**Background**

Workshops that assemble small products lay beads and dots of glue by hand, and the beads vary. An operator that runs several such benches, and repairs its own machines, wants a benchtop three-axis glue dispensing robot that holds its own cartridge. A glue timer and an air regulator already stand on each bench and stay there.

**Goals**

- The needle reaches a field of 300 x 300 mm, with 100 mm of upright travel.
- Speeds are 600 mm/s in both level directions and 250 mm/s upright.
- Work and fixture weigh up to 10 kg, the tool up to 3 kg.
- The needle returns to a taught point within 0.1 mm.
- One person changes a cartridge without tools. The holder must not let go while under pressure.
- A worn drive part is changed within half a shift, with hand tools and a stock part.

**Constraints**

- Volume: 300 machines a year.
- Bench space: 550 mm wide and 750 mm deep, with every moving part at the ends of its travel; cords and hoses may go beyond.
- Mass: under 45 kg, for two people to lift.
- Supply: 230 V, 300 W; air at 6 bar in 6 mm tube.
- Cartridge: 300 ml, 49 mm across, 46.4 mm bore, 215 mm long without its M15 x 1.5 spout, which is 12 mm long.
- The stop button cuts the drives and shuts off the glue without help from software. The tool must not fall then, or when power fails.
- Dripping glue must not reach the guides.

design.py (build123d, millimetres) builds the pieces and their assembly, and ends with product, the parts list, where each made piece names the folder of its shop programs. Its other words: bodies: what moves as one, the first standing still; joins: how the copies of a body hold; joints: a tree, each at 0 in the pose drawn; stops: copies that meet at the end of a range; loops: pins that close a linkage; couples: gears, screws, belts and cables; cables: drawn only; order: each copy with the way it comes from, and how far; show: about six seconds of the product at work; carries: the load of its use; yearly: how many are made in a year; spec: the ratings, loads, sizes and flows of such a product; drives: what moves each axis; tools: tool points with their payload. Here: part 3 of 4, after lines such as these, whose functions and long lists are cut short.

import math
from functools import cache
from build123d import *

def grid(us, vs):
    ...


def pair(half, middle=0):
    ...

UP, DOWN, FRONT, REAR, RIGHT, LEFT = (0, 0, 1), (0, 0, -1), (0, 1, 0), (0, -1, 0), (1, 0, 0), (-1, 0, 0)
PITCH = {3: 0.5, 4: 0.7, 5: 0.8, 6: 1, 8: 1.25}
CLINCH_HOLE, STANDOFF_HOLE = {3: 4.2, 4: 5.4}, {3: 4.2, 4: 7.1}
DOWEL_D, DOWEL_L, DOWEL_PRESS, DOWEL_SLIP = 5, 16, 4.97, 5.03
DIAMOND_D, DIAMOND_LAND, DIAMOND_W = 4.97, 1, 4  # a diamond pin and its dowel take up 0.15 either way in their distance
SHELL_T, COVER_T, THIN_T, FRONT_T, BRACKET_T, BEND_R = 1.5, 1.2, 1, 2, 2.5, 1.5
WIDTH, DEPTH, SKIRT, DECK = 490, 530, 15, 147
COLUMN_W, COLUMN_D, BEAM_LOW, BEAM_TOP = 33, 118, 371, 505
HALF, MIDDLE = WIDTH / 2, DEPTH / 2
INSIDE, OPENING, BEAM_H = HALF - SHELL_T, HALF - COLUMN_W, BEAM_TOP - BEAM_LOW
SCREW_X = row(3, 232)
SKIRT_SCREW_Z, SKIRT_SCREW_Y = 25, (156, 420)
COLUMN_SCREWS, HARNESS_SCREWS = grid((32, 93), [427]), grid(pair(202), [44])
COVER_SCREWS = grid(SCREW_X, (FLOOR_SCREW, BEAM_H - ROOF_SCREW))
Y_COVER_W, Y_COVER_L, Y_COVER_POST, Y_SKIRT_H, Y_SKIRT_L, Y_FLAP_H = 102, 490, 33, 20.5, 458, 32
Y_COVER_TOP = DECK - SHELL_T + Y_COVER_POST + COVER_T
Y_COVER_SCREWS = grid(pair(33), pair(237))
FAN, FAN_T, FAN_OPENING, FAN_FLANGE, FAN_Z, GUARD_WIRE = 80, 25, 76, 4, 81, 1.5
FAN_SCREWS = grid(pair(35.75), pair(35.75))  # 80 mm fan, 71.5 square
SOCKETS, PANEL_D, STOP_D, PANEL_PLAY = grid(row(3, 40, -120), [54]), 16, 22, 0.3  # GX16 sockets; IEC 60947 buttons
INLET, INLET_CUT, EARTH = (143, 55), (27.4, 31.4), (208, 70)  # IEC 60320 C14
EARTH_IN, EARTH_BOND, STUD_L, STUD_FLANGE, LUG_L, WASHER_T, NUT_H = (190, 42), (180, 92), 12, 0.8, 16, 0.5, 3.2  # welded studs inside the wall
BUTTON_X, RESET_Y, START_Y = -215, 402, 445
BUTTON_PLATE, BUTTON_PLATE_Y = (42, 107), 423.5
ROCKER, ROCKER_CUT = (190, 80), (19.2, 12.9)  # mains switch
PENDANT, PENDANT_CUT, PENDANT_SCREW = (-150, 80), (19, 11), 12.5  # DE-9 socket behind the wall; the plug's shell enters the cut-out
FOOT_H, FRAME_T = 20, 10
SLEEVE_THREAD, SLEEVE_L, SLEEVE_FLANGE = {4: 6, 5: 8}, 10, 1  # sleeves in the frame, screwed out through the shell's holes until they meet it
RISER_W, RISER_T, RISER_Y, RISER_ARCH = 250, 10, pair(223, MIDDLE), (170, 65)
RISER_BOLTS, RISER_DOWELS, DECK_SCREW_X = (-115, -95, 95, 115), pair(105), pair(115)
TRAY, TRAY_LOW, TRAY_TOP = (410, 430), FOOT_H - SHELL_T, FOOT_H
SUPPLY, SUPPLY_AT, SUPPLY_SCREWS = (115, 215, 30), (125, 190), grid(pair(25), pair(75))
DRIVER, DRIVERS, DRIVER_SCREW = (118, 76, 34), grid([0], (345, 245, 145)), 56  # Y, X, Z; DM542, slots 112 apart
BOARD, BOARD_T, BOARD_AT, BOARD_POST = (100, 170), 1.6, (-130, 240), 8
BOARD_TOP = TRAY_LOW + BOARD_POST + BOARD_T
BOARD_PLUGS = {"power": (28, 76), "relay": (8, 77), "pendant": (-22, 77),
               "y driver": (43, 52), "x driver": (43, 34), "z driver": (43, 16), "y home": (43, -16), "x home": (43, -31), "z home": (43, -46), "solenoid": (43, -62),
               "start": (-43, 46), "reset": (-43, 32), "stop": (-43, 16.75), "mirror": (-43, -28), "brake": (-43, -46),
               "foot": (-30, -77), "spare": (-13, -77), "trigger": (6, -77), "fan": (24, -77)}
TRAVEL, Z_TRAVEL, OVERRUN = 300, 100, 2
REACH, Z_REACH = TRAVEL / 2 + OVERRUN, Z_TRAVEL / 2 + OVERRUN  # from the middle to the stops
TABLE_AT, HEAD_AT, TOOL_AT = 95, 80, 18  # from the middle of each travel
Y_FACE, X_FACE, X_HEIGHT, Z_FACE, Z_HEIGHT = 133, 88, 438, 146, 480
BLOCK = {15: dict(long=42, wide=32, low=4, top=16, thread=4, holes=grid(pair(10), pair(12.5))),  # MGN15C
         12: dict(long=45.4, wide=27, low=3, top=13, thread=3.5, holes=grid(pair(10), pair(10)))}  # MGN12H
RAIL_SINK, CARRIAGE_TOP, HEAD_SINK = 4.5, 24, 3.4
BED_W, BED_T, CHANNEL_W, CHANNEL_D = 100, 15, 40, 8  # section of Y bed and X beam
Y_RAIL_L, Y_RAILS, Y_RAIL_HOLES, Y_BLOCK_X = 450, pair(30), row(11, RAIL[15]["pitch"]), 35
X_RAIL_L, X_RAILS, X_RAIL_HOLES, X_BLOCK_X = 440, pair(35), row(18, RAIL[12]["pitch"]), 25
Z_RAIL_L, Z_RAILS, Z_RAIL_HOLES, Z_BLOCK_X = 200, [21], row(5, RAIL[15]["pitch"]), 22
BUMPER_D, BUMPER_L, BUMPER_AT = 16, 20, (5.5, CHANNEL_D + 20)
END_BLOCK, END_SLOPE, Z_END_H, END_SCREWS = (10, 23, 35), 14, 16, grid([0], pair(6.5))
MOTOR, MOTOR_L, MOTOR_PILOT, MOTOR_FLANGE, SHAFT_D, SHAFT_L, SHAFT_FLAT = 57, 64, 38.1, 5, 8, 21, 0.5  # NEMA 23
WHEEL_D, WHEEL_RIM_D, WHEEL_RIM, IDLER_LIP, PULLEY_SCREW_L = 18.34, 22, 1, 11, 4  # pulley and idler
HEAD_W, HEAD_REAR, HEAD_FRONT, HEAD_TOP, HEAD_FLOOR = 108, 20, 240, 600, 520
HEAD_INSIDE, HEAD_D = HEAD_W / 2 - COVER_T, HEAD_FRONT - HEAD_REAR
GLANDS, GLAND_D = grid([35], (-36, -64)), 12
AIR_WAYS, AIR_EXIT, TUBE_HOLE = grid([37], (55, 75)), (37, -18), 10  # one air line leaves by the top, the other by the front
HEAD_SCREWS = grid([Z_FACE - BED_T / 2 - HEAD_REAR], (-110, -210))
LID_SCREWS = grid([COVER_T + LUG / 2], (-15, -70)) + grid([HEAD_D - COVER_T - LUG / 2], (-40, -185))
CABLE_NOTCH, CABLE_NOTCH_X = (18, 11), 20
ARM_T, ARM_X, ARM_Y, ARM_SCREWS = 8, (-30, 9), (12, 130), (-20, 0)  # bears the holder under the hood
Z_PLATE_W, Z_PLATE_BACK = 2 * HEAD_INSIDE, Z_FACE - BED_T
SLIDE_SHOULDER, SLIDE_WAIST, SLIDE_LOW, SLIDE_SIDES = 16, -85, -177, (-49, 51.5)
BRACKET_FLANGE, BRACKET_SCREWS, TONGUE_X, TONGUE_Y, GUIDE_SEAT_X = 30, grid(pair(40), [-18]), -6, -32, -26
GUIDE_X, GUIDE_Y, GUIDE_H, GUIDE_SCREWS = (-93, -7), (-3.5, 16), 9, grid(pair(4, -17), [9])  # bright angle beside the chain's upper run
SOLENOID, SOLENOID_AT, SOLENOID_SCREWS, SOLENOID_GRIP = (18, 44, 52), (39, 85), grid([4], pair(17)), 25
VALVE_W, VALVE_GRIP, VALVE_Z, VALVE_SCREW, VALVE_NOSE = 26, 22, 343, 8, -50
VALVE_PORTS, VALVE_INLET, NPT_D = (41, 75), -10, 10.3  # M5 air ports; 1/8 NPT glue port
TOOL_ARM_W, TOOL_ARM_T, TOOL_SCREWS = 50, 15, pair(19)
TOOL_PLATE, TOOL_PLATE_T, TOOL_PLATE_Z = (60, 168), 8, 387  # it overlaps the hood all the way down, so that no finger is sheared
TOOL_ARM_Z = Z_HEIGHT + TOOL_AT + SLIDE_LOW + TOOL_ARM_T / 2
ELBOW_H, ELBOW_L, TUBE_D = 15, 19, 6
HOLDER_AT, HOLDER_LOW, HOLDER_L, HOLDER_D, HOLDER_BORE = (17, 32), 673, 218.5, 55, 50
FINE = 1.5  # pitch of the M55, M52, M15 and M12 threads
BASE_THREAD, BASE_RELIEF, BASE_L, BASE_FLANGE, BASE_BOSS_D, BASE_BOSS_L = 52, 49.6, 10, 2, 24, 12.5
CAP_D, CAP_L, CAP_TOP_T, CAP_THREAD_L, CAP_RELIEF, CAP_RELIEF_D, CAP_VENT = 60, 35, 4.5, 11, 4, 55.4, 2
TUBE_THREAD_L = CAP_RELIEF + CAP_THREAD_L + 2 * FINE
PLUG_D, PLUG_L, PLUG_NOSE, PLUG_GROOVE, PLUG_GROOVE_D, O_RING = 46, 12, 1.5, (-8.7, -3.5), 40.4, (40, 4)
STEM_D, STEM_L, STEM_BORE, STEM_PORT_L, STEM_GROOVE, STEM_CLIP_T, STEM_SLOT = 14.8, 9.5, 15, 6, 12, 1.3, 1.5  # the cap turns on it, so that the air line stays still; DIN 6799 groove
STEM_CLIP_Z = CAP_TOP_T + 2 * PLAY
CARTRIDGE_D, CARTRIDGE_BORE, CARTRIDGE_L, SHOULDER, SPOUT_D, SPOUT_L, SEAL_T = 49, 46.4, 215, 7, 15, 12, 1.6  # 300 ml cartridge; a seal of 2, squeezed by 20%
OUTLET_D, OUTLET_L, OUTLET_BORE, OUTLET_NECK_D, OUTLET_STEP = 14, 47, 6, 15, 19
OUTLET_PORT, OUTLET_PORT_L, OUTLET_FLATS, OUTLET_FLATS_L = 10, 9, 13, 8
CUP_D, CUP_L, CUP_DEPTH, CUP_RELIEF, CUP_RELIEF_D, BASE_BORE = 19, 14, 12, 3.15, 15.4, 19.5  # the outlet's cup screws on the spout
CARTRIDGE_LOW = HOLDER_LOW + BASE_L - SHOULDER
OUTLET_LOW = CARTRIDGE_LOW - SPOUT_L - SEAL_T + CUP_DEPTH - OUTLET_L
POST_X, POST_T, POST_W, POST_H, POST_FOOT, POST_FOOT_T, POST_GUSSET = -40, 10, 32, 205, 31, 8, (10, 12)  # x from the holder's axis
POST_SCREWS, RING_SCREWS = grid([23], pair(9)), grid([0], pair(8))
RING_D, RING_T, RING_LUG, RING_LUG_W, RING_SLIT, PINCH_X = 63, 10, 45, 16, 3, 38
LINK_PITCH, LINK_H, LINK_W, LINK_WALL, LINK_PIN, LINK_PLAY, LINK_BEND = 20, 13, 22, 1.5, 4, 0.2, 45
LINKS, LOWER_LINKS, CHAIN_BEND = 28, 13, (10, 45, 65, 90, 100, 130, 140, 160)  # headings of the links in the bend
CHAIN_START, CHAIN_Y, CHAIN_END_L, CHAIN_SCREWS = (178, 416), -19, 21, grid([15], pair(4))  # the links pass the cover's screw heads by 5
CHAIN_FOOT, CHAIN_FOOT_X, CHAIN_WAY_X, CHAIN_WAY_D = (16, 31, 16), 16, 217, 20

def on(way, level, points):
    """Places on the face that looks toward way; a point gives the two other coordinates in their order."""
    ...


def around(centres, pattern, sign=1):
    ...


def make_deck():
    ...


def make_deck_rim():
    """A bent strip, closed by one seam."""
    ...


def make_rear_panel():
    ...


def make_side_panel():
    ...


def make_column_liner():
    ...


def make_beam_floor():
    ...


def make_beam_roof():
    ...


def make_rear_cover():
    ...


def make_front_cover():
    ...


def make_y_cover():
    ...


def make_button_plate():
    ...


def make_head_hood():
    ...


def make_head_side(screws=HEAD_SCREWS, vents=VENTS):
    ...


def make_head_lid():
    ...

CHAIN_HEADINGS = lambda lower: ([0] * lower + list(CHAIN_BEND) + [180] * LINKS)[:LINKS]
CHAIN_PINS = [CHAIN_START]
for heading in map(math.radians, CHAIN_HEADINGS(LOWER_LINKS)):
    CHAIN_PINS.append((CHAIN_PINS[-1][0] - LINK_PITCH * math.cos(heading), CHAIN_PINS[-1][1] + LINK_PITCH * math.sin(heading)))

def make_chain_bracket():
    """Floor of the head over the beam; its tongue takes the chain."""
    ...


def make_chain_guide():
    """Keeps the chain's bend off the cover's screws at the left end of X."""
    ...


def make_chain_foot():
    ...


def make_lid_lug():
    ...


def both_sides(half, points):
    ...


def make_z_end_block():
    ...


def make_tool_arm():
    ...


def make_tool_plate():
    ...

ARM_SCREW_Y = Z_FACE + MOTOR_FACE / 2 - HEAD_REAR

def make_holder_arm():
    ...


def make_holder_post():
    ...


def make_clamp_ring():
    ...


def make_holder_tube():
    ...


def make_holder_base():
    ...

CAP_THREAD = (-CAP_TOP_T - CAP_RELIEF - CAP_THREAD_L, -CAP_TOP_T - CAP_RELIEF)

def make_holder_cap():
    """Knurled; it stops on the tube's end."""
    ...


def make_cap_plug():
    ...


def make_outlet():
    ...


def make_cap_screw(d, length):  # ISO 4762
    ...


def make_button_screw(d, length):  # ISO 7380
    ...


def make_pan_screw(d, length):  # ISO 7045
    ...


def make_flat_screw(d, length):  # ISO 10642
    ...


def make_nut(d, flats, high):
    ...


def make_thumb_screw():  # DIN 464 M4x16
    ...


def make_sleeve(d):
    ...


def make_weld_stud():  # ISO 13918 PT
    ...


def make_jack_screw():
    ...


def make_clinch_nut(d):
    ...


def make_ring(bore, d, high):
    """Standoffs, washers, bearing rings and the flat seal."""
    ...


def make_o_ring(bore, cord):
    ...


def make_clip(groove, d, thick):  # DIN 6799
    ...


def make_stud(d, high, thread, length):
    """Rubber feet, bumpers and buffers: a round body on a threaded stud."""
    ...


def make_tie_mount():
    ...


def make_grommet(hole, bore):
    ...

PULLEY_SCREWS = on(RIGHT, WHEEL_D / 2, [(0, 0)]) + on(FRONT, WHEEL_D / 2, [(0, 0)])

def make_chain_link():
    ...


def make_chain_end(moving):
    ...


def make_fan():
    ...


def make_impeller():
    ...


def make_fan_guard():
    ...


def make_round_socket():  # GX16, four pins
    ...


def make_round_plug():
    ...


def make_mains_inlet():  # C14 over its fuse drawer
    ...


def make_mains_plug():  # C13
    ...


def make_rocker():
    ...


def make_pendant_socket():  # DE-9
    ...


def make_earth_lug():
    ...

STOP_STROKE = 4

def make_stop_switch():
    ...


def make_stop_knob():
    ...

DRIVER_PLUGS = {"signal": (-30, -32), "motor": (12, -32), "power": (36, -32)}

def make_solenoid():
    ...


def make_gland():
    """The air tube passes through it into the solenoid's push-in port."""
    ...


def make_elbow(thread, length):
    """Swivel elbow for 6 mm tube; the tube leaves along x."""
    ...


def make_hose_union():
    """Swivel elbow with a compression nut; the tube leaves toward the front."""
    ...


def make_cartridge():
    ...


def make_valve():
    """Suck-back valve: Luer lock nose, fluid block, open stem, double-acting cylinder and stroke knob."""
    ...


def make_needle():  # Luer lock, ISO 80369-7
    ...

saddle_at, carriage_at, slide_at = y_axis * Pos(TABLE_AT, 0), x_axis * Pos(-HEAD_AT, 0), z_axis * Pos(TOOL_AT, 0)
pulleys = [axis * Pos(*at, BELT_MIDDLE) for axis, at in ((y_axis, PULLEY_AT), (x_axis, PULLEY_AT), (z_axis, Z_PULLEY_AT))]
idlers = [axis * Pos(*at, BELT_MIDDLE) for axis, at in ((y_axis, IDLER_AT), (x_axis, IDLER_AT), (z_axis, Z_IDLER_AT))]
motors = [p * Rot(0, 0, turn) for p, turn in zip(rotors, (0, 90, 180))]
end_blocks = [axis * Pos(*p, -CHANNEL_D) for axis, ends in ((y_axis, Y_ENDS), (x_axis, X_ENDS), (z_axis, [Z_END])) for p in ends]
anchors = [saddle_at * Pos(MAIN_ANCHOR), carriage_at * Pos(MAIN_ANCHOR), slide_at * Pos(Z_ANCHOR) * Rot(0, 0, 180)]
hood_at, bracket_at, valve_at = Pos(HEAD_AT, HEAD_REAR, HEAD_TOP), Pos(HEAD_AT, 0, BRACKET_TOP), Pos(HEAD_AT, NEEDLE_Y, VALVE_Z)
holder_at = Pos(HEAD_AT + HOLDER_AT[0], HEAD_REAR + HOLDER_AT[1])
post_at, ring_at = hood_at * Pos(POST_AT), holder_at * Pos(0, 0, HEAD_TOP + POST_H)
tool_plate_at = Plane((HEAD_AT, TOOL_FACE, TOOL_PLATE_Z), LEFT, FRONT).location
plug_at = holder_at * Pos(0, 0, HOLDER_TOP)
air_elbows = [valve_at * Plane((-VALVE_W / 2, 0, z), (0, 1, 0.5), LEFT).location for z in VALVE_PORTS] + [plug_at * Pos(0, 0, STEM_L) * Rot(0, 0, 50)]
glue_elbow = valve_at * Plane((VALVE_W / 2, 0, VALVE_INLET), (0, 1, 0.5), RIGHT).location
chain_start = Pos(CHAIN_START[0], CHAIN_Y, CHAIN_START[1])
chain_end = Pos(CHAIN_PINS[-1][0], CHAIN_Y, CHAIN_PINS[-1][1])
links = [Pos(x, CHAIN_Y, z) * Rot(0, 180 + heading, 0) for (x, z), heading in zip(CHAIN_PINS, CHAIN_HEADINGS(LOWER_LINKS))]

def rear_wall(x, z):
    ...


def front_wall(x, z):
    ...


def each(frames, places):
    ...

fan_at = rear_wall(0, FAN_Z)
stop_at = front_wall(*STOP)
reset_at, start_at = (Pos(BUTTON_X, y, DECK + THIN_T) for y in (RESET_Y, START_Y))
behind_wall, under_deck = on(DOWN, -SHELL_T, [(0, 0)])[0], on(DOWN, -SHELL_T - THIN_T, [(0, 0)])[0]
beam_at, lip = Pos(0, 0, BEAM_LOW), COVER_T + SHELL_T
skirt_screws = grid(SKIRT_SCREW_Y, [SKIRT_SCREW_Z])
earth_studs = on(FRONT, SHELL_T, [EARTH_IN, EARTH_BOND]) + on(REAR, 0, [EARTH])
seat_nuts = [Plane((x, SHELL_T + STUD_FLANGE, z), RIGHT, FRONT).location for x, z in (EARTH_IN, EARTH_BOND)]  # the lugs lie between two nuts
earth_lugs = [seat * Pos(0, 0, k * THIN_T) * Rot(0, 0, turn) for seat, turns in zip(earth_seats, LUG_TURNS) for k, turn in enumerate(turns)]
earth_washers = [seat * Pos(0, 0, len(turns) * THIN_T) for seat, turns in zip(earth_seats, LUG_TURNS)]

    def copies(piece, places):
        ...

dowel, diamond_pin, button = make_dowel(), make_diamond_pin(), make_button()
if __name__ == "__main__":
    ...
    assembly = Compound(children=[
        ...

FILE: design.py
        end_blocks[4] * make_z_end_block(),  # Z end block-1
        *copies(make_flat_screw(5, 20), each(end_blocks, on(DOWN, CHANNEL_D - BED_T, END_SCREWS))),  # End screw
        *copies(make_stud(BUMPER_D, BUMPER_L, 4, 10), [p * on(way, way[0] * END_BLOCK[0] / 2, [BUMPER_AT])[0] for p, way in zip(end_blocks, (RIGHT, LEFT) * 2)]),  # Bumper

        *copies(make_sleeve(4), both_sides(INSIDE, skirt_screws)),  # Skirt sleeve
        *copies(make_sleeve(5), both_sides(INSIDE, COLUMN_SCREWS)),  # Column sleeve
        Pos() * make_deck(),  # Deck-1
        Pos(0, MIDDLE, DECK) * make_deck_rim(),  # Deck rim-1
        Pos() * make_rear_panel(),  # Rear panel-1
        *copies(make_side_panel(), [Pos(-HALF, 0), Pos(INSIDE, 0)]),  # Side panel
        *copies(make_column_liner(), [Pos(side * OPENING, COLUMN_D, (BEAM_LOW + DECK - SHELL_T) / 2) * Rot(0, turn, 0) for side, turn in ((-1, 180), (1, 0))]),  # Column liner
        Pos(0, COLUMN_D / 2, BEAM_LOW) * make_beam_floor(),  # Beam floor-1
        Pos(0, COLUMN_D / 2, BEAM_TOP) * Rot(180, 0, 0) * make_beam_roof(),  # Beam roof-1
        *copies(make_clinch_nut(4), each([beam_at], on(FRONT, lip, COVER_SCREWS[:3]) + on(REAR, COLUMN_D - lip, COVER_SCREWS[:3]))),  # Floor nut
        *copies(make_clinch_nut(4), each([beam_at], on(FRONT, lip, COVER_SCREWS[3:]) + on(REAR, COLUMN_D - lip, COVER_SCREWS[3:]))),  # Roof nut
        beam_at * make_rear_cover(),  # Rear cover-1
        beam_at * Pos(0, COLUMN_D - COVER_T) * make_front_cover(),  # Front cover-1
        *copies(make_pan_screw(4, 8), each([beam_at], on(REAR, 0, COVER_SCREWS) + on(FRONT, COLUMN_D - COVER_T + FRONT_T, COVER_SCREWS))),  # Cover screw
        *copies(make_button_screw(4, 8), on(REAR, 0, grid(SCREW_X, [SKIRT_SCREW_Z])) + both_sides(HALF, skirt_screws)),  # Skirt screw
        *copies(make_button_screw(4, 8), on(UP, DECK, grid(DECK_SCREW_X, RISER_Y))),  # Deck screw
        *copies(make_button_screw(5, 8), both_sides(HALF, COLUMN_SCREWS)),  # Column screw
        *copies(make_button_screw(4, 8), on(UP, DECK, HARNESS_SCREWS)),  # Harness screw
        *copies(make_tie_mount(), on(DOWN, DECK - SHELL_T, HARNESS_SCREWS)),  # Harness mount
        *copies(make_ring(4, STANDOFF_HOLE[4], Y_COVER_POST), on(UP, DECK - SHELL_T, around([(0, MIDDLE)], Y_COVER_SCREWS))),  # Cover standoff
        Pos(0, MIDDLE, Y_COVER_TOP) * make_y_cover(),  # Y cover-1
        *copies(make_button_screw(4, 8), on(UP, Y_COVER_TOP, around([(0, MIDDLE)], Y_COVER_SCREWS))),  # Y cover screw

        fan_at * behind_wall * make_fan(),  # Fan-1
        fan_at * behind_wall * make_impeller(),  # Impeller-1
        fan_at * make_fan_guard(),  # Fan guard-1
        *copies(make_button_screw(4, 12), each([fan_at], on(UP, GUARD_WIRE, FAN_SCREWS))),  # Guard screw
        *copies(make_nut(4, 7, NUT_H), each([fan_at], on(DOWN, -SHELL_T - FAN_FLANGE, FAN_SCREWS))),  # Guard nut
        *copies(make_round_socket(), [rear_wall(*p) for p in SOCKETS]),  # Round socket

        rear_wall(*SOCKETS[2]) * make_round_plug(),  # Trigger plug-1
        rear_wall(*INLET) * make_mains_inlet(),  # Mains inlet-1
        rear_wall(*INLET) * Pos(0, 4) * make_mains_plug(),  # Mains plug-1
        *copies(make_weld_stud(), earth_studs),  # Earth stud
        *copies(make_earth_lug(), earth_lugs),  # Earth lug
        *copies(make_ring(4.3, 8, WASHER_T), earth_washers),  # Earth washer
        *copies(make_nut(4, 7, NUT_H), [p * Pos(0, 0, WASHER_T) for p in earth_washers] + seat_nuts),  # Earth nut
        front_wall(*ROCKER) * make_rocker(),  # Mains switch-1
        front_wall(*PENDANT) * make_pendant_socket(),  # Pendant socket-1
        *copies(make_jack_screw(), each([front_wall(*PENDANT)], on(UP, 0, grid(pair(PENDANT_SCREW), [0])))),  # Pendant screw
        Pos(BUTTON_X, BUTTON_PLATE_Y, DECK) * make_button_plate(),  # Button plate-1
        stop_at * make_stop_switch(),  # Stop switch-1
        stop_at * make_stop_knob(),  # Stop knob-1
        reset_at * button,  # Reset button-1
        start_at * button,  # Start button-1
        stop_at * behind_wall * make_nut(STOP_D, 27, 5),  # Stop nut-1
        *copies(make_nut(PANEL_D, 19, 3), [rear_wall(*p) * behind_wall for p in SOCKETS] + [reset_at * under_deck, start_at * under_deck]),  # Panel nut

        Pos(CHAIN_START[0], 0, CHAIN_START[1] - LINK_H / 2) * make_chain_foot(),  # Chain foot-1
        on(FRONT, 0, [(CHAIN_WAY_X, CHAIN_START[1])])[0] * make_grommet(CHAIN_WAY_D, 16),  # Cable grommet-1
        chain_start * Rot(0, 180, 0) * make_chain_end(False),  # Fixed chain end-1
        *copies(make_chain_link(), links),  # Chain link
        chain_end * make_chain_end(True),  # Moving chain end-1
        *copies(make_button_screw(3, 6), each([chain_start, chain_end], on(UP, LINK_WALL - LINK_H / 2, CHAIN_SCREWS))),  # Chain screw
        *copies(make_clinch_nut(3), each([chain_start, chain_end], on(DOWN, -BRACKET_T - LINK_H / 2, CHAIN_SCREWS))),  # Chain nut
        bracket_at * make_chain_bracket(),  # Chain bracket-1
        *copies(make_button_screw(4, 8), each([bracket_at], on(REAR, Z_PLATE_BACK - BRACKET_T, BRACKET_SCREWS))),  # Bracket screw
        bracket_at * Pos(0, 0, -BRACKET_T) * make_chain_guide(),  # Chain guide-1
        *copies(make_clinch_nut(3), each([bracket_at], on(DOWN, -BRACKET_T - SHELL_T, GUIDE_SCREWS))),  # Guide nut
        *copies(make_button_screw(3, 6), each([bracket_at], on(UP, 0, GUIDE_SCREWS))),  # Guide screw
        bracket_at * Pos(SOLENOID_AT) * make_solenoid(),  # Solenoid valve-1
        *copies(make_clinch_nut(3), each([bracket_at], on(DOWN, -BRACKET_T, around([SOLENOID_AT], SOLENOID_SCREWS)))),  # Solenoid nut
        *copies(make_cap_screw(3, 30), each([bracket_at], on(UP, SOLENOID_GRIP, around([SOLENOID_AT], SOLENOID_SCREWS)))),  # Solenoid screw

        hood_at * make_head_hood(),  # Head hood-1
        hood_at * Pos(-HEAD_W / 2, 0) * make_head_side(),  # Head side-1
        *copies(make_lid_lug(), each([hood_at], on(LEFT, HEAD_INSIDE, LID_SCREWS))),  # Lid lug
        hood_at * Pos(HEAD_INSIDE, 0) * make_head_lid(),  # Head lid-1
        *copies(make_button_screw(3, 6), each([hood_at], on(LEFT, -HEAD_W / 2, HEAD_SCREWS) + on(RIGHT, HEAD_W / 2, HEAD_SCREWS + LID_SCREWS))),  # Head screw
        *copies(make_gland(), each([hood_at], on(REAR, 0, GLANDS))),  # Tube gland
        *copies(make_nut(GLAND_D, 15, 3), each([hood_at], on(FRONT, COVER_T, GLANDS))),  # Gland nut
        *copies(make_grommet(TUBE_HOLE, 7), each([hood_at], on(DOWN, 0, AIR_WAYS[:1]) + on(REAR, HEAD_D, [AIR_EXIT]))),  # Tube grommet
        hood_at * Pos(0, 0, -COVER_T) * make_holder_arm(),  # Holder arm-1
        *copies(make_flat_screw(5, 16), each([hood_at], on(UP, -COVER_T, grid(ARM_SCREWS, [ARM_SCREW_Y])))),  # Holder arm screw
        post_at * make_holder_post(),  # Holder post-1
        *copies(make_cap_screw(5, 16), each([post_at], on(UP, POST_FOOT_T, POST_SCREWS))),  # Post screw
        ring_at * make_clamp_ring(),  # Clamp ring-1
        *copies(make_flat_screw(4, 20), each([post_at], on(UP, POST_H + RING_T, RING_SCREWS))),  # Ring screw
        ring_at * on(REAR, -RING_LUG_W / 2, [(PINCH_X, RING_T / 2)])[0] * make_thumb_screw(),  # Pinch screw-1
        holder_at * Pos(0, 0, HOLDER_LOW) * make_holder_tube(),  # Holder tube-1
        holder_at * Pos(0, 0, HOLDER_LOW) * make_holder_base(),  # Holder base-1
        holder_at * Pos(0, 0, CARTRIDGE_LOW) * make_cartridge(),  # Cartridge-1
        plug_at * make_cap_plug(),  # Cap plug-1
        plug_at * Pos(0, 0, sum(PLUG_GROOVE) / 2) * make_o_ring(*O_RING),  # Cap seal-1
        plug_at * Pos(0, 0, STEM_CLIP_Z) * make_clip(STEM_GROOVE, 23, STEM_CLIP_T),  # Cap clip-1
        plug_at * Pos(0, 0, CAP_TOP_T) * make_holder_cap(),  # Holder cap-1
        holder_at * Pos(0, 0, OUTLET_LOW) * make_outlet(),  # Outlet-1
        holder_at * Pos(0, 0, CARTRIDGE_LOW - SPOUT_L - SEAL_T) * make_ring(8, SPOUT_D, SEAL_T),  # Spout seal-1
        holder_at * Pos(0, 0, OUTLET_LOW) * make_hose_union(),  # Hose union-1

        Pos(HEAD_AT, Z_FACE + CARRIAGE_TOP, TOOL_ARM_Z) * make_tool_arm(),  # Tool arm-1
        *copies(make_cap_screw(5, 20), each([slide_at], on(DOWN, BLOCK[15]["top"], grid([SLIDE_LOW + TOOL_ARM_T / 2], TOOL_SCREWS)))),  # Tool arm screw
        tool_plate_at * make_tool_plate(),  # Tool plate-1
        *copies(make_flat_screw(5, 20), each([tool_plate_at], on(UP, 0, grid(TOOL_SCREWS, [TOOL_ARM_Z - TOOL_PLATE_Z])))),  # Tool plate screw
        valve_at * make_valve(),  # Dispensing valve-1
        *copies(make_cap_screw(4, 30), each([valve_at], on(FRONT, VALVE_GRIP - VALVE_W / 2, grid(pair(VALVE_SCREW), [0])))),  # Valve screw
        valve_at * Pos(0, 0, VALVE_NOSE) * make_needle(),  # Needle-1
        *copies(make_elbow(5, 4), air_elbows),  # Air elbow
        glue_elbow * make_elbow(NPT_D, 7),  # Glue elbow-1
    ])


# ======================================================================== Product
def names(piece, last, first=1):
    return [f"{piece}-{k}" for k in range(first, last + 1)]


def ones(*pieces):
    return [f"{piece}-1" for piece in pieces]


def share(piece, count, axis):
    """The copies of a piece that belong to one axis: 0 is Y, 1 is X, 2 is Z."""
    return names(piece, count * (axis + 1), count * axis + 1)


def own(piece, axis):
    """An axis' one copy of a piece; Z has its own kind of motor, belt and flag."""
    return f"Z {piece.lower()}-1" if axis == 2 and piece in ("Motor", "Rotor", "Belt", "Flag") else f"{piece}-{axis + 1}"


def put(what, way=UP, travel=40):
    return {"put": [what] if isinstance(what, str) else what, "from": list(way), "travel": travel}


def group(name, first, *steps):
    return {"group": name, "steps": [{"put": [first] if isinstance(first, str) else first}, *steps]}


def point(place, *at):
    return list((place * Pos(*at)).position)


def toward(place, way):
    return list((place * Pos(way)).position - place.position)


def threads(places, d, length, pitch=None, male=False):
    return [{"male": male, "d": d, "pitch": pitch or PITCH[d], "from": point(p, 0, 0, 0), "to": point(p, 0, 0, -length)} for p in places]


def thread(d, z0, z1, pitch=None, male=False):
    return threads([Pos(0, 0, z0)], d, z0 - z1, pitch, male)


def made(material, finish, *pieces):
    return {piece: {"folder": piece.lower().replace(" ", "_"), "material": material, "finish": finish} for piece in pieces}


def bought(name, *pieces, **more):
    return {piece: {"bought": name, **more} for piece in pieces}


ALUMINIUM, STEEL, GREY, BLACK = "aluminium 6061-T6", "steel DC01", "#c9d3d1 paint", "black anodised"
STEPPER = "stepper motor NEMA 23 x 64, 1.8 deg, 3 A, 1.5 N m, shaft 8 for 90 N at its tip"
BRAKED_STEPPER = f"{STEPPER}, with power-off brake 24 V 5 W, 2 N m"
PIECES = {
    **made(STEEL, GREY, "Deck", "Deck rim", "Rear panel", "Side panel", "Column liner", "Beam floor", "Beam roof", "Rear cover", "Front cover", "Y cover",
           "Head hood", "Head side", "Head lid", "Lid lug", "Chain bracket", "Chain foot"),
    **made(STEEL, "#1c2422 paint", "Button plate"),
    **made(STEEL, "zinc steel", "Flag", "Z flag", "Belt jaw", "Chain guide"),
    **made("galvanised steel DX51D", "zinc steel", "Tray"),
    **made(ALUMINIUM, "aluminium", "Frame plate", "Left upright", "Right upright", "Riser", "Y bed", "X beam", "X carriage", "Z plate", "Z slide",
           "Tool arm", "Tool plate", "Holder arm", "End block", "Z end block", "Z stop", "Idler block", "Belt anchor", "Cap plug"),
    **made(ALUMINIUM, BLACK, "Table", "Saddle", "Holder post", "Clamp ring", "Holder tube", "Holder base", "Holder cap"),
    **made("alloy steel 42CrMo4", "blackened steel", "Idler pin"),
    **made("brass C360", "nickel", "Outlet"),
    **made("FR4", "green", "Motion board"),

    **bought("ISO4762 M3x8", "Saddle screw", "Slide screw", "Switch screw"),
    **bought("ISO4762 M3x10", "X rail screw", "Carriage screw", "Anchor screw"),
    **bought("ISO4762 M3x12", "Y rail screw", "Z rail screw"),
    **bought("ISO4762 M3x30", "Solenoid screw"),
    **bought("ISO4762 M4x12", "Motor screw", "Lock screw"),
    **bought("ISO4762 M4x16", "Z stop screw"),
    **bought("ISO4762 M4x30", "Valve screw"),
    **bought("ISO4762 M5x16", "Post screw", finish="blackened steel"),
    **bought("ISO4762 M5x20", "Riser screw", "Bed screw", "Tool arm screw", "Z plate screw"),
    **bought("ISO4762 M6x25", "Beam screw"),
    **bought("ISO4762 M8x25", "Upright screw"),
    **bought("ISO7380 M3x6", "Flag screw", "Chain screw", "Guide screw", "Head screw", finish="zinc steel"),
    **bought("ISO7380 M4x6", "Supply screw", finish="zinc steel"),
    **bought("ISO7380 M4x8", "Tray screw", "Unit screw", "Skirt screw", "Deck screw", "Harness screw", "Y cover screw", "Bracket screw", finish="zinc steel"),
    **bought("ISO7380 M4x12", "Guard screw", finish="zinc steel"),
    **bought("ISO7380 M5x8", "Column screw", finish="blackened steel"),
    **bought("ISO7045 M3x6", "Board screw", finish="zinc steel"),
    **bought("ISO7045 M4x8", "Cover screw", finish="zinc steel"),
    **bought("ISO4017 M4x25", "Jack screw"),
    **bought("knurled thumb screw DIN 464 M4x16", "Pinch screw", material="steel", finish="blackened steel", threads=thread(4, 0, -16, male=True)),
    **bought("weld stud ISO 13918 PT M4x12", "Earth stud", material="stainless steel 304", finish="stainless steel", threads=thread(4, STUD_FLANGE, STUD_L, male=True)),
    **bought(f"STUD M4x{STUD_L}", "Tray stud"),
    **bought("ISO10642 M4x20", "Ring screw", finish="blackened steel"),
    **bought("ISO10642 M5x16", "Holder arm screw"),
    **bought("ISO10642 M5x20", "Table screw", "Tool plate screw", "End screw", finish="blackened steel"),
    **bought("D-sub jack screw M3x6, 4-40 inside", "Pendant screw", material="brass", finish="nickel", threads=thread(3, 0, -6, male=True)),
    **bought("ISO4026 M3x6", "Jaw screw"),
    **bought(f"ISO4026 M4x{PULLEY_SCREW_L}", "Pulley screw"),
    **bought("ISO4032 M4", "Guard nut", "Earth nut"),
    **bought("ISO2338 5x16", "Frame dowel", "Bed dowel", "Table dowel", "Beam dowel", "Carriage dowel"),
    **bought(f"diamond locating pin, hardened, shank {DOWEL_D} m6 x 8, head {DIAMOND_D} x 8 with lands of {DIAMOND_LAND}", "Diamond pin", material="steel", finish="steel"),
    **bought("CLINCH M3", "Chain nut", "Guide nut", "Solenoid nut"),
    **bought("CLINCH M4", "Tray nut", "Floor nut", "Roof nut"),
    **bought(f"STANDOFF M3x{BOARD_POST}", "Board standoff"),
    **bought(f"STANDOFF M4x{Y_COVER_POST}", "Cover standoff"),
    **bought("BEARING 695", "Bearing inner ring", "Bearing outer ring"),
    **bought("bearing spacer 5 x 7.5 x 10", "Spacer", material="steel", finish="steel"),
    **{piece: {"bought": f"slotted threaded sleeve with flange, M{SLEEVE_THREAD[d]} outside, M{d} inside, {SLEEVE_L} long", "material": "steel", "finish": "zinc steel",
               "threads": thread(d, 0, -SLEEVE_L) + thread(SLEEVE_THREAD[d], -SLEEVE_FLANGE, -SLEEVE_L, male=True)} for piece, d in (("Skirt sleeve", 4), ("Column sleeve", 5))},
    **bought("cable tie mount with M4 insert", "Harness mount", material="PA6", finish="white plastic", threads=thread(4, 0, 8)),
    **bought("DIN6799 12", "Cap clip", finish="zinc steel"),
    **bought("DIN6799 3.2", "Clip"),
    **bought("panel nut M16x1", "Panel nut", material="brass", finish="nickel", threads=thread(PANEL_D, 3, 0, 1)),
    **bought("panel nut M22x1", "Stop nut", material="PA6", finish="black plastic", threads=thread(STOP_D, 5, 0, 1)),
    **bought("gland lock nut M12x1.5", "Gland nut", material="brass", finish="nickel", threads=thread(GLAND_D, 3, 0, FINE)),
    **bought("rubber foot 30 x 20 with M8 stud", "Foot", material="rubber NR", finish="black rubber", grams=28, threads=thread(8, 0, -FRAME_T, male=True)),
    **bought("cellular polyurethane bumper 16 x 20 with M4 stud, 0.6 g/cm3", "Bumper", material="polyurethane rubber", finish="#d8c890 rubber", grams=6, threads=thread(4, 0, -10, male=True)),
    **bought("polyurethane buffer 10 x 10 with M4 stud, 90 Shore A", "Buffer", material="polyurethane rubber", finish="black rubber", grams=3, threads=thread(4, 0, -10, male=True)),
    **bought("grommet for a 20 hole", "Cable grommet", material="rubber EPDM", finish="#28407a rubber"),
    **bought("grommet for a 10 hole", "Tube grommet", material="rubber EPDM", finish="black rubber"),

    **bought("linear guide rail MGN15 x 450", "Y rail", material="bearing steel", finish="steel", grams=477),
    **bought("linear guide rail MGN12 x 440", "X rail", material="bearing steel", finish="steel", grams=286),
    **bought("linear guide rail MGN15 x 200", "Z rail", material="bearing steel", finish="steel", grams=212),
    **bought("linear guide ball block MGN15C", "Y block", "Z block", material="bearing steel", finish="steel", grams=59,
             threads=threads(on(UP, BLOCK[15]["top"], BLOCK[15]["holes"]), 3, BLOCK[15]["thread"])),
    **bought("linear guide ball block MGN12H", "X block", material="bearing steel", finish="steel", grams=54,
             threads=threads(on(UP, BLOCK[12]["top"], BLOCK[12]["holes"]), 3, BLOCK[12]["thread"])),
    **bought(STEPPER, "Motor", material="steel", finish="black paint", grams=620),
    **bought(STEPPER, "Rotor", material="steel", finish="steel", grams=230),
    **bought(BRAKED_STEPPER, "Z motor", material="steel", finish="black paint", grams=1040),
    **bought(BRAKED_STEPPER, "Z rotor", material="steel", finish="steel", grams=260),
    **bought("timing pulley HTD 3M, 20 teeth, bore 8, without hub", "Pulley", material="aluminium", finish="aluminium", threads=threads(PULLEY_SCREWS, 4, (WHEEL_D - SHAFT_D) / 2)),
    **bought("toothed idler HTD 3M, 20 teeth, for two 695 bearings", "Idler", material="aluminium", finish="aluminium"),
    **bought("timing belt HTD 810-3M-15, glass cord", "Belt", material="rubber CR", finish="black rubber", grams=30),
    **bought("timing belt HTD 384-3M-15, glass cord", "Z belt", material="rubber CR", finish="black rubber", grams=14),
    **bought("drag chain link 10 x 15, pitch 20", "Chain link", material="PA6", finish="black plastic"),
    **bought("drag chain end 10 x 15, with pins", "Fixed chain end", material="PA6", finish="black plastic"),
    **bought("drag chain end 10 x 15, with eyes", "Moving chain end", material="PA6", finish="black plastic"),

    **bought("enclosed power supply 100-240 V to 24 V 14.6 A, 350 W", "Power supply", material="aluminium", finish="aluminium", grams=760,
             threads=threads(on(DOWN, 0, SUPPLY_SCREWS), 4, 6)),
    **bought("stepper driver DM542, 24 V, 4.2 A peak", "Driver", material="aluminium", finish="black paint", grams=230),
    **bought("mains filter 250 V 6 A", "Mains filter", material="steel", finish="nickel", grams=110),
    **bought("contactor relay with force-guided contacts, coil 24 V 3 W, 2 NO 20 A, 1 NC", "Relay", material="PBT-GF30 V0", finish="dark grey plastic", grams=220),
    **bought("inrush limiter 24 V, NTC 1 ohm 16 A, cased", "Inrush limiter", material="PBT-GF30 V0", finish="black plastic", grams=25),
    **bought("slotted optical sensor 24 V NPN", "Home switch", material="PBT-GF30", finish="black plastic", grams=3),
    **bought("fan 80 x 25, 24 V 2 W", "Fan", material="PBT-GF30", finish="black plastic", grams=55),
    **bought("fan 80 x 25, 24 V 2 W", "Impeller", material="PBT-GF30", finish="black plastic", grams=25),
    **bought("wire finger guard 80", "Fan guard", material="steel", finish="chrome"),
    **bought("panel socket GX16, 4 pins", "Round socket", material="zinc", finish="chrome", grams=9, threads=thread(PANEL_D, 8, -10, 1, True)),
    **bought("cable plug GX16, 4 pins", "Trigger plug", material="zinc", finish="chrome", grams=16, threads=thread(PANEL_D, 3, 8, 1)),
    **bought("snap-in mains inlet IEC C14 250 V with fuse T4A", "Mains inlet", material="PA6 V0", finish="black plastic", grams=14),
    **bought("mains cord with plug IEC C13 250 V 10 A", "Mains plug", material="PVC", finish="black plastic"),
    **bought("SWITCH rocker", "Mains switch", material="PA6 V0", finish="black plastic"),
    **bought("toothed lock washer DIN 6798 A 4.3", "Earth washer", material="spring steel", finish="zinc steel"),
    **bought("ring terminal M4", "Earth lug", material="copper", finish="tin"),
    **bought("D-sub socket DE-9", "Pendant socket", material="steel", finish="nickel", grams=8, threads=threads(on(UP, -SHELL_T, grid(pair(PENDANT_SCREW), [0])), 3, 5)),
    **bought("emergency stop switch 22 mm, latching, 3 NC, 24 V 3 A", "Stop switch", material="zinc", finish="chrome", grams=45, threads=thread(STOP_D, 0, -14, 1, True)),
    **bought("emergency stop switch 22 mm, latching, 3 NC, 24 V 3 A", "Stop knob", material="PC", finish="#c01c34 plastic", grams=12),
    **bought("push button 16 mm, red, 1 NO, 24 V", "Reset button", material="PC", finish="#b03038 plastic", grams=9, threads=thread(PANEL_D, 0, -12, 1, True)),
    **bought("push button 16 mm, green, 1 NO, 24 V", "Start button", material="PC", finish="#1c5a4c plastic", grams=9, threads=thread(PANEL_D, 0, -12, 1, True)),

    **bought("solenoid valve 4/2 with spring return, 24 V 2.5 W, push-in 6", "Solenoid valve", material="aluminium", finish="aluminium", grams=120),
    **bought("suck-back dispensing valve, double-acting, 4 to 7 bar", "Dispensing valve", material="stainless steel", finish="stainless steel", grams=310,
             threads=threads(on(LEFT, -VALVE_W / 2, grid([0], VALVE_PORTS)), 5, 6) + threads(on(RIGHT, VALVE_W / 2, [(0, VALVE_INLET)]), NPT_D, 9, 0.94)
             + thread(7, VALVE_NOSE, VALVE_NOSE + 5, 2.5)),
    **bought("dispensing needle 18G, Luer lock", "Needle", material="PP", finish="#1c2c78 plastic", threads=thread(7, 0, 5, 2.5, True)),
    **bought("push-in elbow 6, M5", "Air elbow", material="brass", finish="nickel", grams=9, threads=thread(5, 0, -4, male=True)),
    **bought("tube elbow 6, 1/8 NPT", "Glue elbow", material="PP", finish="#2f6fd0 plastic", threads=thread(NPT_D, 0, -7, 0.94, True)),
    **bought("brass gland M12x1.5 for 3 to 6.5", "Tube gland", material="brass", finish="nickel", threads=thread(GLAND_D, 0, -6.5, FINE, True)),
    **bought("swivel compression elbow 6, M10x1", "Hose union", material="brass", finish="brass", threads=thread(OUTLET_PORT, 0, 7, 1, True)),
    **bought("glue cartridge 300 ml, filled", "Cartridge", material="HDPE", finish="white plastic", grams=370, threads=thread(SPOUT_D, 0, -SPOUT_L, FINE, True)),
    **bought("ORING 40x4", "Cap seal", material="rubber NBR", finish="black rubber"),
    **bought("flat seal 15 x 8 x 2", "Spout seal", material="rubber FKM", finish="black rubber"),
}
PIECES["Holder tube"]["threads"] = thread(BASE_THREAD, 0, BASE_L + 3, FINE) + thread(HOLDER_D, HOLDER_L, HOLDER_L - TUBE_THREAD_L, FINE, True)
PIECES["Holder base"]["threads"] = thread(BASE_THREAD, BASE_L, 2 * FINE, FINE, True)
PIECES["Holder cap"]["threads"] = thread(HOLDER_D, *CAP_THREAD, FINE)
PIECES["Cap plug"]["threads"] = thread(5, STEM_L, STEM_L - STEM_PORT_L)
PIECES["Outlet"]["threads"] = thread(SPOUT_D, OUTLET_L, OUTLET_L - CUP_DEPTH + CUP_RELIEF, FINE) + thread(OUTLET_PORT, 0, OUTLET_PORT_L, 1)


# ---- Bodies and joints
def fixed_parts(axis):
    return [*[own(piece, axis) for piece in ("Motor", "Idler block", "Lock screw", "Jack screw", "Idler pin", "Spacer", "Clip", "Belt", "Home switch")],
            *share("Motor screw", 4, axis), *share("Bearing inner ring", 2, axis), *share("Switch screw", 2, axis)]


def carried_parts(axis):
    return [own("Belt anchor", axis), own("Belt jaw", axis), own("Flag", axis), *share("Jaw screw", 2, axis), *share("Anchor screw", 2, axis), *share("Flag screw", 2, axis)]


AXES = ("y", "x", "z")
CHAIN_BODIES = [f"link {k}" for k in range(1, LINKS + 1)]
BODIES = {
    "frame": ["Frame plate-1"],
    "table": [*ones("Saddle", "Table", "Table dowel"), "Diamond pin-5", *names("Y block", 4), *names("Saddle screw", 16), *names("Table screw", 4), *carried_parts(0)],
    "head": [*ones("X carriage", "Z plate", "Z rail", "Z end block", "Moving chain end", "Chain bracket", "Chain guide", "Solenoid valve", "Head hood", "Head side", "Head lid", "Holder arm", "Holder post",
                   "Clamp ring", "Pinch screw", "Holder tube", "Holder base", "Cartridge", "Cap plug", "Cap seal", "Cap clip", "Holder cap", "Outlet", "Spout seal", "Hose union"),
             *names("X block", 4), *names("Carriage screw", 16), *names("Carriage dowel", 2), *names("Z plate screw", 4), *names("Z rail screw", 5), *names("Chain screw", 4, 3),
             *names("Chain nut", 4, 3), *names("Bracket screw", 2), *names("Solenoid screw", 2), *names("Solenoid nut", 2), *names("Lid lug", 4), *names("Head screw", 8), *names("Tube gland", 2),
             *names("Gland nut", 2), *names("Buffer", 2), *names("Tube grommet", 2), *names("Holder arm screw", 2), *names("Post screw", 2), *names("Ring screw", 2), "Air elbow-3",
             *names("Z stop", 2), *names("Z stop screw", 4), *names("End screw", 10, 9), *names("Guide nut", 2), *names("Guide screw", 2), *carried_parts(1), *fixed_parts(2)],
    "tool": [*ones("Z slide", "Tool arm", "Tool plate", "Dispensing valve", "Needle", "Glue elbow"), *names("Z block", 2), *names("Slide screw", 8),
             *names("Tool arm screw", 2), *names("Tool plate screw", 2), *names("Valve screw", 2), *names("Air elbow", 2), *carried_parts(2)],
    **{f"{a} rotor": [own("Rotor", k), own("Pulley", k), *share("Pulley screw", 2, k)] for k, a in enumerate(AXES)},
    **{f"{a} idler": [own("Idler", k), *share("Bearing outer ring", 2, k)] for k, a in enumerate(AXES)},
    "impeller": ["Impeller-1"],
    "stop knob": ["Stop knob-1"],
    **{body: [f"Chain link-{k}"] for k, body in enumerate(CHAIN_BODIES, 1)},
}
RANGES = {"y": pair(REACH, -TABLE_AT), "x": pair(REACH, -HEAD_AT), "z": pair(Z_REACH, -TOOL_AT)}


def chain_bends(lower):
    """The angle at the far pin of each link, with so many links, or parts of one, in the lower run."""
    whole = int(lower)
    headings = [a + (lower - whole) * (b - a) for a, b in zip(CHAIN_HEADINGS(whole), CHAIN_HEADINGS(whole + 1))] + [180]
    return [b - a for a, b in zip(headings, headings[1:])]


JOINTS = [
    {"name": "y", "type": "slide", "on": "frame", "moves": "table", "at": point(saddle_at, 0, 0, 8), "axis": FRONT, "range": RANGES["y"]},
    {"name": "x", "type": "slide", "on": "frame", "moves": "head", "at": point(carriage_at, 0, 0, 6), "axis": RIGHT, "range": RANGES["x"]},
    {"name": "z", "type": "slide", "on": "head", "moves": "tool", "at": point(slide_at, 0, Z_RAILS[0], 8), "axis": UP, "range": RANGES["z"]},
    *[{"name": f"{a} {wheel}", "type": "hinge", "on": "head" if a == "z" else "frame", "moves": f"{a} {wheel}", "at": point(p, 0, 0, 0), "axis": toward(p, UP)}
      for wheel, places in (("rotor", pulleys), ("idler", idlers)) for a, p in zip(AXES, places)],
    {"name": "fan", "type": "hinge", "on": "frame", "moves": "impeller", "at": [0, FAN_T / 2, FAN_Z], "axis": FRONT},
    {"name": "stop", "type": "slide", "on": "frame", "moves": "stop knob", "at": point(stop_at, 0, 0, 8), "axis": REAR, "range": [0, STOP_STROKE], "holds_by": ones("Stop switch", "Stop knob")},
    # A link bends from straight to 45 degrees, and a little further on its pins' play.
    *[{"name": f"chain {k + 1}", "type": "hinge", "on": (CHAIN_BODIES + ["head"])[k + 1], "moves": CHAIN_BODIES[k], "at": point(links[k], LINK_PITCH, 0, 0), "axis": REAR,
       "range": [-1.5 - bend, LINK_BEND + 1 - bend], "limp": True} for k, bend in reversed(list(enumerate(chain_bends(LOWER_LINKS))))],
]


def joined(kind, host, guests):
    return [[guest, host, kind] for guest in guests]


JOINS = [
    # Shell, head box, lugs and chain foot: TIG seams, ground flush where they show. The deck's rim is tacked, and its joint sealed before painting.
    *joined("weld", "Deck-1", ["Deck rim-1", "Rear panel-1", *names("Side panel", 2), *names("Column liner", 2)]),
    *joined("weld", "Rear panel-1", names("Side panel", 2) + names("Column liner", 2)),
    *joined("weld", "Side panel-1", ["Column liner-1", "Beam floor-1"]), *joined("weld", "Side panel-2", ["Column liner-2", "Beam floor-1"]),
    *joined("weld", "Head hood-1", ["Head side-1", *names("Lid lug", 4)]), ["Chain foot-1", "Rear cover-1", "weld"],
    *joined("weld", "Rear panel-1", names("Earth stud", 3)),  # by capacitor discharge, before coating; flange and thread are masked
    *joined("press", "Frame plate-1", names("Frame dowel", 4) + names("Diamond pin", 4)), *joined("press", "Saddle-1", ["Table dowel-1", "Diamond pin-5"]), *joined("press", "X carriage-1", names("Carriage dowel", 2)),
    ["Beam dowel-1", "Right upright-1", "press"], ["Beam dowel-2", "Left upright-1", "press"], ["Bed dowel-1", "Riser-1", "press"], ["Bed dowel-2", "Riser-2", "press"],
    *joined("press", "Tray-1", names("Tray nut", 12) + names("Board standoff", 6) + ["Tray stud-1"]), *joined("press", "Deck-1", names("Cover standoff", 4)),
    *joined("press", "Beam floor-1", names("Floor nut", 6)), *joined("press", "Beam roof-1", names("Roof nut", 6)),
    *joined("press", "Chain foot-1", names("Chain nut", 2)), *joined("press", "Chain bracket-1", names("Chain nut", 4, 3) + names("Solenoid nut", 2)),
    *joined("press", "Chain guide-1", names("Guide nut", 2)), *[[own("Idler pin", k), own("Idler block", k), "press"] for k in range(3)],
    *[join for k in range(3) for join in joined("press", own("Idler", k), share("Bearing outer ring", 2, k))],
    ["Mains inlet-1", "Rear panel-1", "snap"], ["Mains switch-1", "Deck-1", "snap"],
    ["Mains plug-1", "Mains inlet-1", "press"],  # pushed in by hand and held by its contacts; it is moulded on its cord
    ["Holder tube-1", "Clamp ring-1", "clamp"],
]


# ---- Order of assembly
def axis_groups(k):
    """Motor, idler and belt of one axis, each built on the bench."""
    a, out, back = AXES[k], toward(pulleys[k], UP), toward(pulleys[k], DOWN)
    (lower, upper), sets = map(list, zip(share("Bearing inner ring", 2, k), share("Bearing outer ring", 2, k))), share("Pulley screw", 2, k)
    return [group(f"{a} motor", [own("Motor", k), own("Rotor", k)], put(own("Pulley", k), out), put(sets[0], toward(pulleys[k], RIGHT)), put(sets[1], toward(pulleys[k], FRONT))),
            group(f"{a} idler", own("Idler", k), put(lower, back), put(own("Spacer", k), out), put(upper, out)),
            group(f"{a} tensioner", own("Idler block", k), put(own("Idler pin", k), out)),
            group(f"{a} belt", own("Belt anchor", k), put(own("Belt", k), back), put(own("Belt jaw", k), back), put(share("Jaw screw", 2, k), toward(anchors[k], FRONT)))]


def guide_steps(k, rails, screws, blocks):
    a, out, run = AXES[k].upper(), toward(pulleys[k], UP), (Y_RAIL_L, X_RAIL_L, Z_RAIL_L)[k]
    runners = names(f"{a} block", blocks)
    return [put(names(f"{a} rail", rails), out), put(names(f"{a} rail screw", screws), out),
            put(runners[0::2], toward(pulleys[k], LEFT), run), put(runners[1::2], toward(pulleys[k], RIGHT), run)]


def drive_steps(k, ends, end_screws):
    """The slack belt goes over the pulley's rim; the idler, laid in its other end, then slides onto the pin."""
    a, out, back = AXES[k], toward(pulleys[k], UP), toward(pulleys[k], DOWN)
    return [put(ends, out), put(end_screws, back), put(f"@{a} tensioner", out), put(f"@{a} motor", back, 60), put(share("Motor screw", 4, k), back, 110),
            put(f"@{a} belt", out), put(f"@{a} idler", out), put(own("Clip", k), toward(pulleys[k], LEFT), 10),
            put(own("Jack screw", k), toward(pulleys[k], LEFT)), put(own("Lock screw", k), out), put(own("Home switch", k), out), put(share("Switch screw", 2, k), out)]


def long_drive_steps(k):
    return [*drive_steps(k, share("End block", 2, k), share("End screw", 4, k)),
            *[put(bumper, toward(pulleys[k], way), 20) for bumper, way in zip(share("Bumper", 2, k), (RIGHT, LEFT))]]


def carriage_steps(k, carriage, screws):
    out = toward(pulleys[k], UP)
    return [put(carriage, out, 80), put(screws + share("Anchor screw", 2, k), out), put(own("Flag", k), out), put(share("Flag screw", 2, k), out)]


# Set screws, studs, the holder's base and all screws on the moving bodies go in with medium thread locker.
# The jack screws draw the belts to 40 N a run, which is measured; more would overload the motors' shafts. The base is built on trestles, open below.
# The press nest holds each diamond pin by its flats, and so sets the way its lands face.
ORDER = [
    {"put": ["Frame plate-1"]}, put(names("Foot", 4), DOWN), put(names("Frame dowel", 4) + names("Diamond pin", 4)),
    put(ones("Left upright", "Right upright") + names("Riser", 2)), put(names("Upright screw", 8) + names("Riser screw", 8), DOWN), put(names("Bed dowel", 2)),
    put(names("Skirt sleeve", 2) + names("Column sleeve", 2), LEFT), put(names("Skirt sleeve", 4, 3) + names("Column sleeve", 4, 3), RIGHT),  # right home, until the shell is on
    *axis_groups(0), group("y axis", "Y bed-1", *guide_steps(0, 2, 22, 4), *long_drive_steps(0)), put("@y axis", UP, 480), put(names("Bed screw", 4)),

    group("beam floor", "Beam floor-1", put(names("Floor nut", 3), FRONT, 20), put(names("Floor nut", 6, 4), REAR, 20)),

    group("shell", "Deck-1", put("Deck rim-1"), put(names("Cover standoff", 4), DOWN), put("Rear panel-1", REAR), put("Side panel-1", LEFT), put("Side panel-2", RIGHT), put(names("Column liner", 2), UP, 380), put("@beam floor", UP, 150),
          put(names("Earth stud", 2), FRONT), put("Earth stud-3", REAR), put(names("Harness mount", 2), DOWN), put(names("Harness screw", 2)),
          put(ones("Fan", "Impeller"), FRONT), put(ones("Fan guard", "Mains inlet") + names("Round socket", 3), REAR), put(names("Guard screw", 4), REAR),
          *[{"put": [nut], "path": [[0, 7, 0], [math.copysign(20, x), 0, 0]]} for nut, (x, _) in zip(names("Guard nut", 4), FAN_SCREWS)],
          put(names("Panel nut", 3) + names("Earth nut", 6, 5), FRONT), *[put(lug, FRONT) for lug in names("Earth lug", 4)],
          put(names("Earth washer", 2), FRONT), put(names("Earth nut", 2), FRONT), put("Earth washer-3", REAR), put("Earth nut-3", REAR),
          put("Mains switch-1", FRONT), put("Pendant socket-1", REAR), put(names("Pendant screw", 2), FRONT),
          put("Button plate-1"), put(ones("Reset button", "Start button")), put(names("Panel nut", 5, 4), DOWN, 60),
          put(ones("Stop switch", "Stop knob"), FRONT, 60), put("Stop nut-1", REAR, 60)),
    put("@shell", UP, 500), put(names("Deck screw", 4)), put(names("Skirt screw", 3), REAR),
    put(names("Skirt screw", 5, 4) + names("Column screw", 2), LEFT), put(names("Skirt screw", 7, 6) + names("Column screw", 4, 3), RIGHT),
    group("saddle", "Saddle-1", put(["Table dowel-1", "Diamond pin-5"])), *carriage_steps(0, "@saddle", names("Saddle screw", 16)),
    put("Y cover-1", UP, 80), put(names("Y cover screw", 4)), put("Table-1"), put(names("Table screw", 4)),

    *axis_groups(1), group("carriage", "X carriage-1", put(names("Carriage dowel", 2), FRONT)),
    group("x axis", "X beam-1", *guide_steps(1, 2, 36, 4), *long_drive_steps(1), *carriage_steps(1, "@carriage", names("Carriage screw", 16))),
    put("@x axis", UP, 140), put(names("Beam dowel", 2), FRONT, 60), put(names("Beam screw", 4), FRONT, 60),
    group("roof", "Beam roof-1", put(names("Roof nut", 3), FRONT, 20), put(names("Roof nut", 6, 4), REAR, 20)), put("@roof"),
    group("rear cover", "Chain foot-1", put(names("Chain nut", 2), DOWN), put("Rear cover-1", FRONT), put("Cable grommet-1", REAR)),
    put("@rear cover", REAR), put(names("Cover screw", 6), REAR), put("Front cover-1", FRONT), put(names("Cover screw", 12, 7), FRONT),

    *axis_groups(2),
    group("slide", "Z slide-1", put("Tool arm-1", FRONT), put(names("Tool arm screw", 2), REAR)),
    group("bracket", "Chain bracket-1", put(names("Chain nut", 4, 3) + names("Solenoid nut", 2), DOWN), put("Solenoid valve-1"), put(names("Solenoid screw", 2), UP, 70),
          put("Chain guide-1", DOWN), put(names("Guide nut", 2), DOWN), put(names("Guide screw", 2))),
    group("z axis", "Z plate-1", *guide_steps(2, 1, 5, 2), put(names("Z stop", 2), FRONT), put(names("Z stop screw", 4), REAR), put("Buffer-1"), put("Buffer-2", DOWN),
          *drive_steps(2, "Z end block-1", names("End screw", 10, 9)), put("@bracket", REAR, 130), put(names("Bracket screw", 2), REAR)),
    put("@z axis", FRONT, 180), {**put(names("Z plate screw", 4), FRONT), "aside": {"Z block-1": [0, 0, -40]}},
    *carriage_steps(2, "@slide", names("Slide screw", 8)), put("Holder arm-1"), put(names("Holder arm screw", 2)),
    put(ones("Fixed chain end", "Moving chain end")), put(names("Chain screw", 4)),
    {"put": names("Chain link", LINKS)[0::2], "in_place": "opened"}, {"put": names("Chain link", LINKS)[1::2], "in_place": "opened"},  # one ready length, snapped on its ends
    group("head box", "Head hood-1", put("Head side-1", LEFT), put(names("Lid lug", 4), RIGHT), put(names("Tube gland", 2), REAR), put(names("Gland nut", 2), FRONT),
          put("Tube grommet-1"), put("Tube grommet-2", FRONT)),
    put("@head box", UP, 260), put(names("Head screw", 2), LEFT), put("Head lid-1", RIGHT), put(names("Head screw", 8, 3), RIGHT),

    put("Tool plate-1", FRONT), put(names("Tool plate screw", 2), FRONT),
    group("valve", "Dispensing valve-1", put(names("Air elbow", 2), LEFT), put("Glue elbow-1", RIGHT), put("Needle-1", DOWN)), put("@valve", FRONT), put(names("Valve screw", 2), FRONT),
    put("Holder post-1"), put(names("Post screw", 2)), put("Clamp ring-1"), put(names("Ring screw", 2)),
    group("outlet", "Holder base-1", put("Outlet-1", UP, 70), put("Hose union-1", DOWN), put("Spout seal-1")),
    group("holder", "Holder tube-1", put("@outlet", DOWN)), put("@holder", UP, 220), put("Pinch screw-1", REAR), put("Cartridge-1", UP, 240),
    group("cap", "Cap plug-1", put("Cap seal-1", DOWN), put("Holder cap-1", UP, 50), put("Cap clip-1", LEFT), put("Air elbow-3")), put("@cap"),

    group("tray", "Tray-1", put(names("Tray nut", 12) + names("Board standoff", 6) + ["Tray stud-1"], DOWN), put(ones("Power supply", "Mains filter", "Relay", "Inrush limiter", "Motion board") + names("Driver", 3)),
          put(names("Supply screw", 4), DOWN), put(names("Unit screw", 12) + names("Board screw", 6), UP, 70), put("Earth lug-5"), put("Earth washer-4"), put("Earth nut-4")),
    put("@tray", DOWN, 90), put(names("Tray screw", 8), DOWN), put(ones("Mains plug", "Trigger plug"), REAR),
]


LEFT_END, RIGHT_END = (x / (2 * LINK_PITCH) for x in (HEAD_AT + TRAVEL / 2, HEAD_AT - TRAVEL / 2))


def cross(*stations):
    """From the first station through the others."""
    drawn, closing = chain_bends(LOWER_LINKS), (LOWER_LINKS + 6, LOWER_LINKS + 7)
    return [{"move": {"x": -2 * LINK_PITCH * n, **{f"chain {k}": bend - drawn[k - 1] for k, bend in enumerate(chain_bends(LOWER_LINKS + n), 1) if k not in closing}},
             "seconds": 0.16 * abs(n - last), "steady": True} for last, n in zip(stations, stations[1:])]


STATIONS = [RIGHT_END, *range(math.ceil(RIGHT_END), math.ceil(LEFT_END)), LEFT_END]
SHOW = [*cross(0, -1, RIGHT_END), {"move": {"y": -15, "z": -68}, "seconds": 0.8}, {"move": {"y": -175}, "seconds": 0.64, "steady": True}, *cross(*STATIONS),
        {"move": {"y": -15}, "seconds": 0.64, "steady": True}, *cross(*STATIONS[::-1]),
        {"move": {"y": 45, "z": 25}, "seconds": 0.8}, *cross(RIGHT_END, -1, 0), {"move": {"y": 0, "z": 0}, "seconds": 0.5}]

# ---- Cables and tubes
# Cables to the tray and through the rear cover are 300 longer, so that these can be laid aside; slack, ties and the plugs on the board are left out
def bent(body, d, *corners):
    """A way from corner to corner, each rounded to 3.6 diameters."""
    spots = [Vector(p) for p in corners]
    ways = [(b - a).normalized() for a, b in zip(spots, spots[1:])]
    through = [(spots[0], ways[0])]
    for spot, a, b in zip(spots[1:], ways, ways[1:]):
        back = 3.6 * d * math.tan(math.radians(a.get_angle(b)) / 2)
        through += [(spot - a * back, a), (spot + b * back, b)]
    return [[body, list(p), list(way)] for p, way in [*through, (spots[-1], ways[-1])]]


def cable(d, colour, *runs):
    return {"d": d, "finish": f"{colour} plastic", "through": [p for run in runs for p in run]}


def lead(d, colour, *corners, body="frame"):
    return cable(d, colour, bent(body, d, *corners))


def above(spot, z):
    return (*spot[:2], z)


def jumper(d, colour, a, b, z):
    return lead(d, colour, a, above(a, z), above(b, z), b)


def hose(d, colour, first, last, *spots):
    """A free line through (body, point) pairs, which leaves along first and arrives along last."""
    inner = [(Vector(c) - Vector(b)).normalized() + (Vector(b) - Vector(a)).normalized() for (_, a), (_, b), (_, c) in zip(spots, spots[1:], spots[2:])]
    return cable(d, colour, [[body, list(p), list(Vector(way).normalized())] for (body, p), way in zip(spots, [first, *inner, last])])


def by_head(body, *spots):
    return [(body, (HEAD_AT + x, y, z)) for x, y, z in spots]


def slack_loop(elbow, *spots):
    """The bow above a valve's elbow, which straightens as Z goes down."""
    return [*by_head("tool", *spots), ("tool", point(elbow, ELBOW_L, 0, ELBOW_H))]


def board_plug(name):
    return (*around([BOARD_AT], [BOARD_PLUGS[name]])[0], BOARD_TOP + 1)


def driver_plug(axis, name, pole=0):
    x, y = around([DRIVERS[axis]], [DRIVER_PLUGS[name]])[0]
    return (x + 2.54 * pole, y, TRAY_TOP + DRIVER[2] - 4)


def supply_terminal(k):
    """-4 to -2: +24 V; -1 to 1: 0 V; 2: earth; 3: neutral; 4: live."""
    return (SUPPLY_AT[0] + 9.5 * k, SUPPLY_AT[1] + SUPPLY[1] / 2 - 8, TRAY_TOP + 18)


def tab(unit, column, side):
    (x, y), (_, long, high) = unit["at"], unit["size"]
    return (x + unit["tabs"][column], y + side * (long / 2 - 6), TRAY_TOP + high + 8)


def lug_end(k, beyond=0):
    return point(earth_lugs[k], -LUG_L - beyond, 0, 2.5)


def to_board(name, z):
    return above(board_plug(name), z), board_plug(name)


def to_head(d, colour, lane, start, z, *in_head):
    """Up the right column, out of the rear cover, along the chain and in under the hood; lane is its place across the chain."""
    y, climb = CHAIN_Y + lane, 32 + 2 * lane
    low, high, door, notch = CHAIN_START[1], CHAIN_PINS[-1][1], CHAIN_WAY_X - lane, HEAD_AT + CABLE_NOTCH_X - lane
    return cable(d, colour, bent("frame", d, start, above(start, z), (150, 62 + lane, z), (COLUMN_WAY, climb, z), (COLUMN_WAY, climb, BEAM_LOW + 10), (door - 5, climb, low), (door, y, low), (CHAIN_START[0] + 10, y, low)),
                 [[body, point(link, LINK_PITCH / 2, lane, 0), toward(link, RIGHT)] for body, link in zip(CHAIN_BODIES, links)],
                 bent("head", d, (CHAIN_PINS[-1][0] + 10, y, high), (notch + 6, y, high), (notch - 3, HEAD_REAR + 18, high), *in_head))


WIRE, SIGNAL, POWER = 2.5, 3, 4.5  # single core 1 mm2; two to four cores 0.14 mm2; four cores 0.5 mm2
COLUMN_WAY, EARTH_GREEN = OPENING + 5, "#9ab523"
plugs = [point(p, 0, MOTOR / 2 + 7, 8 - MOTOR_L) for p in motors]
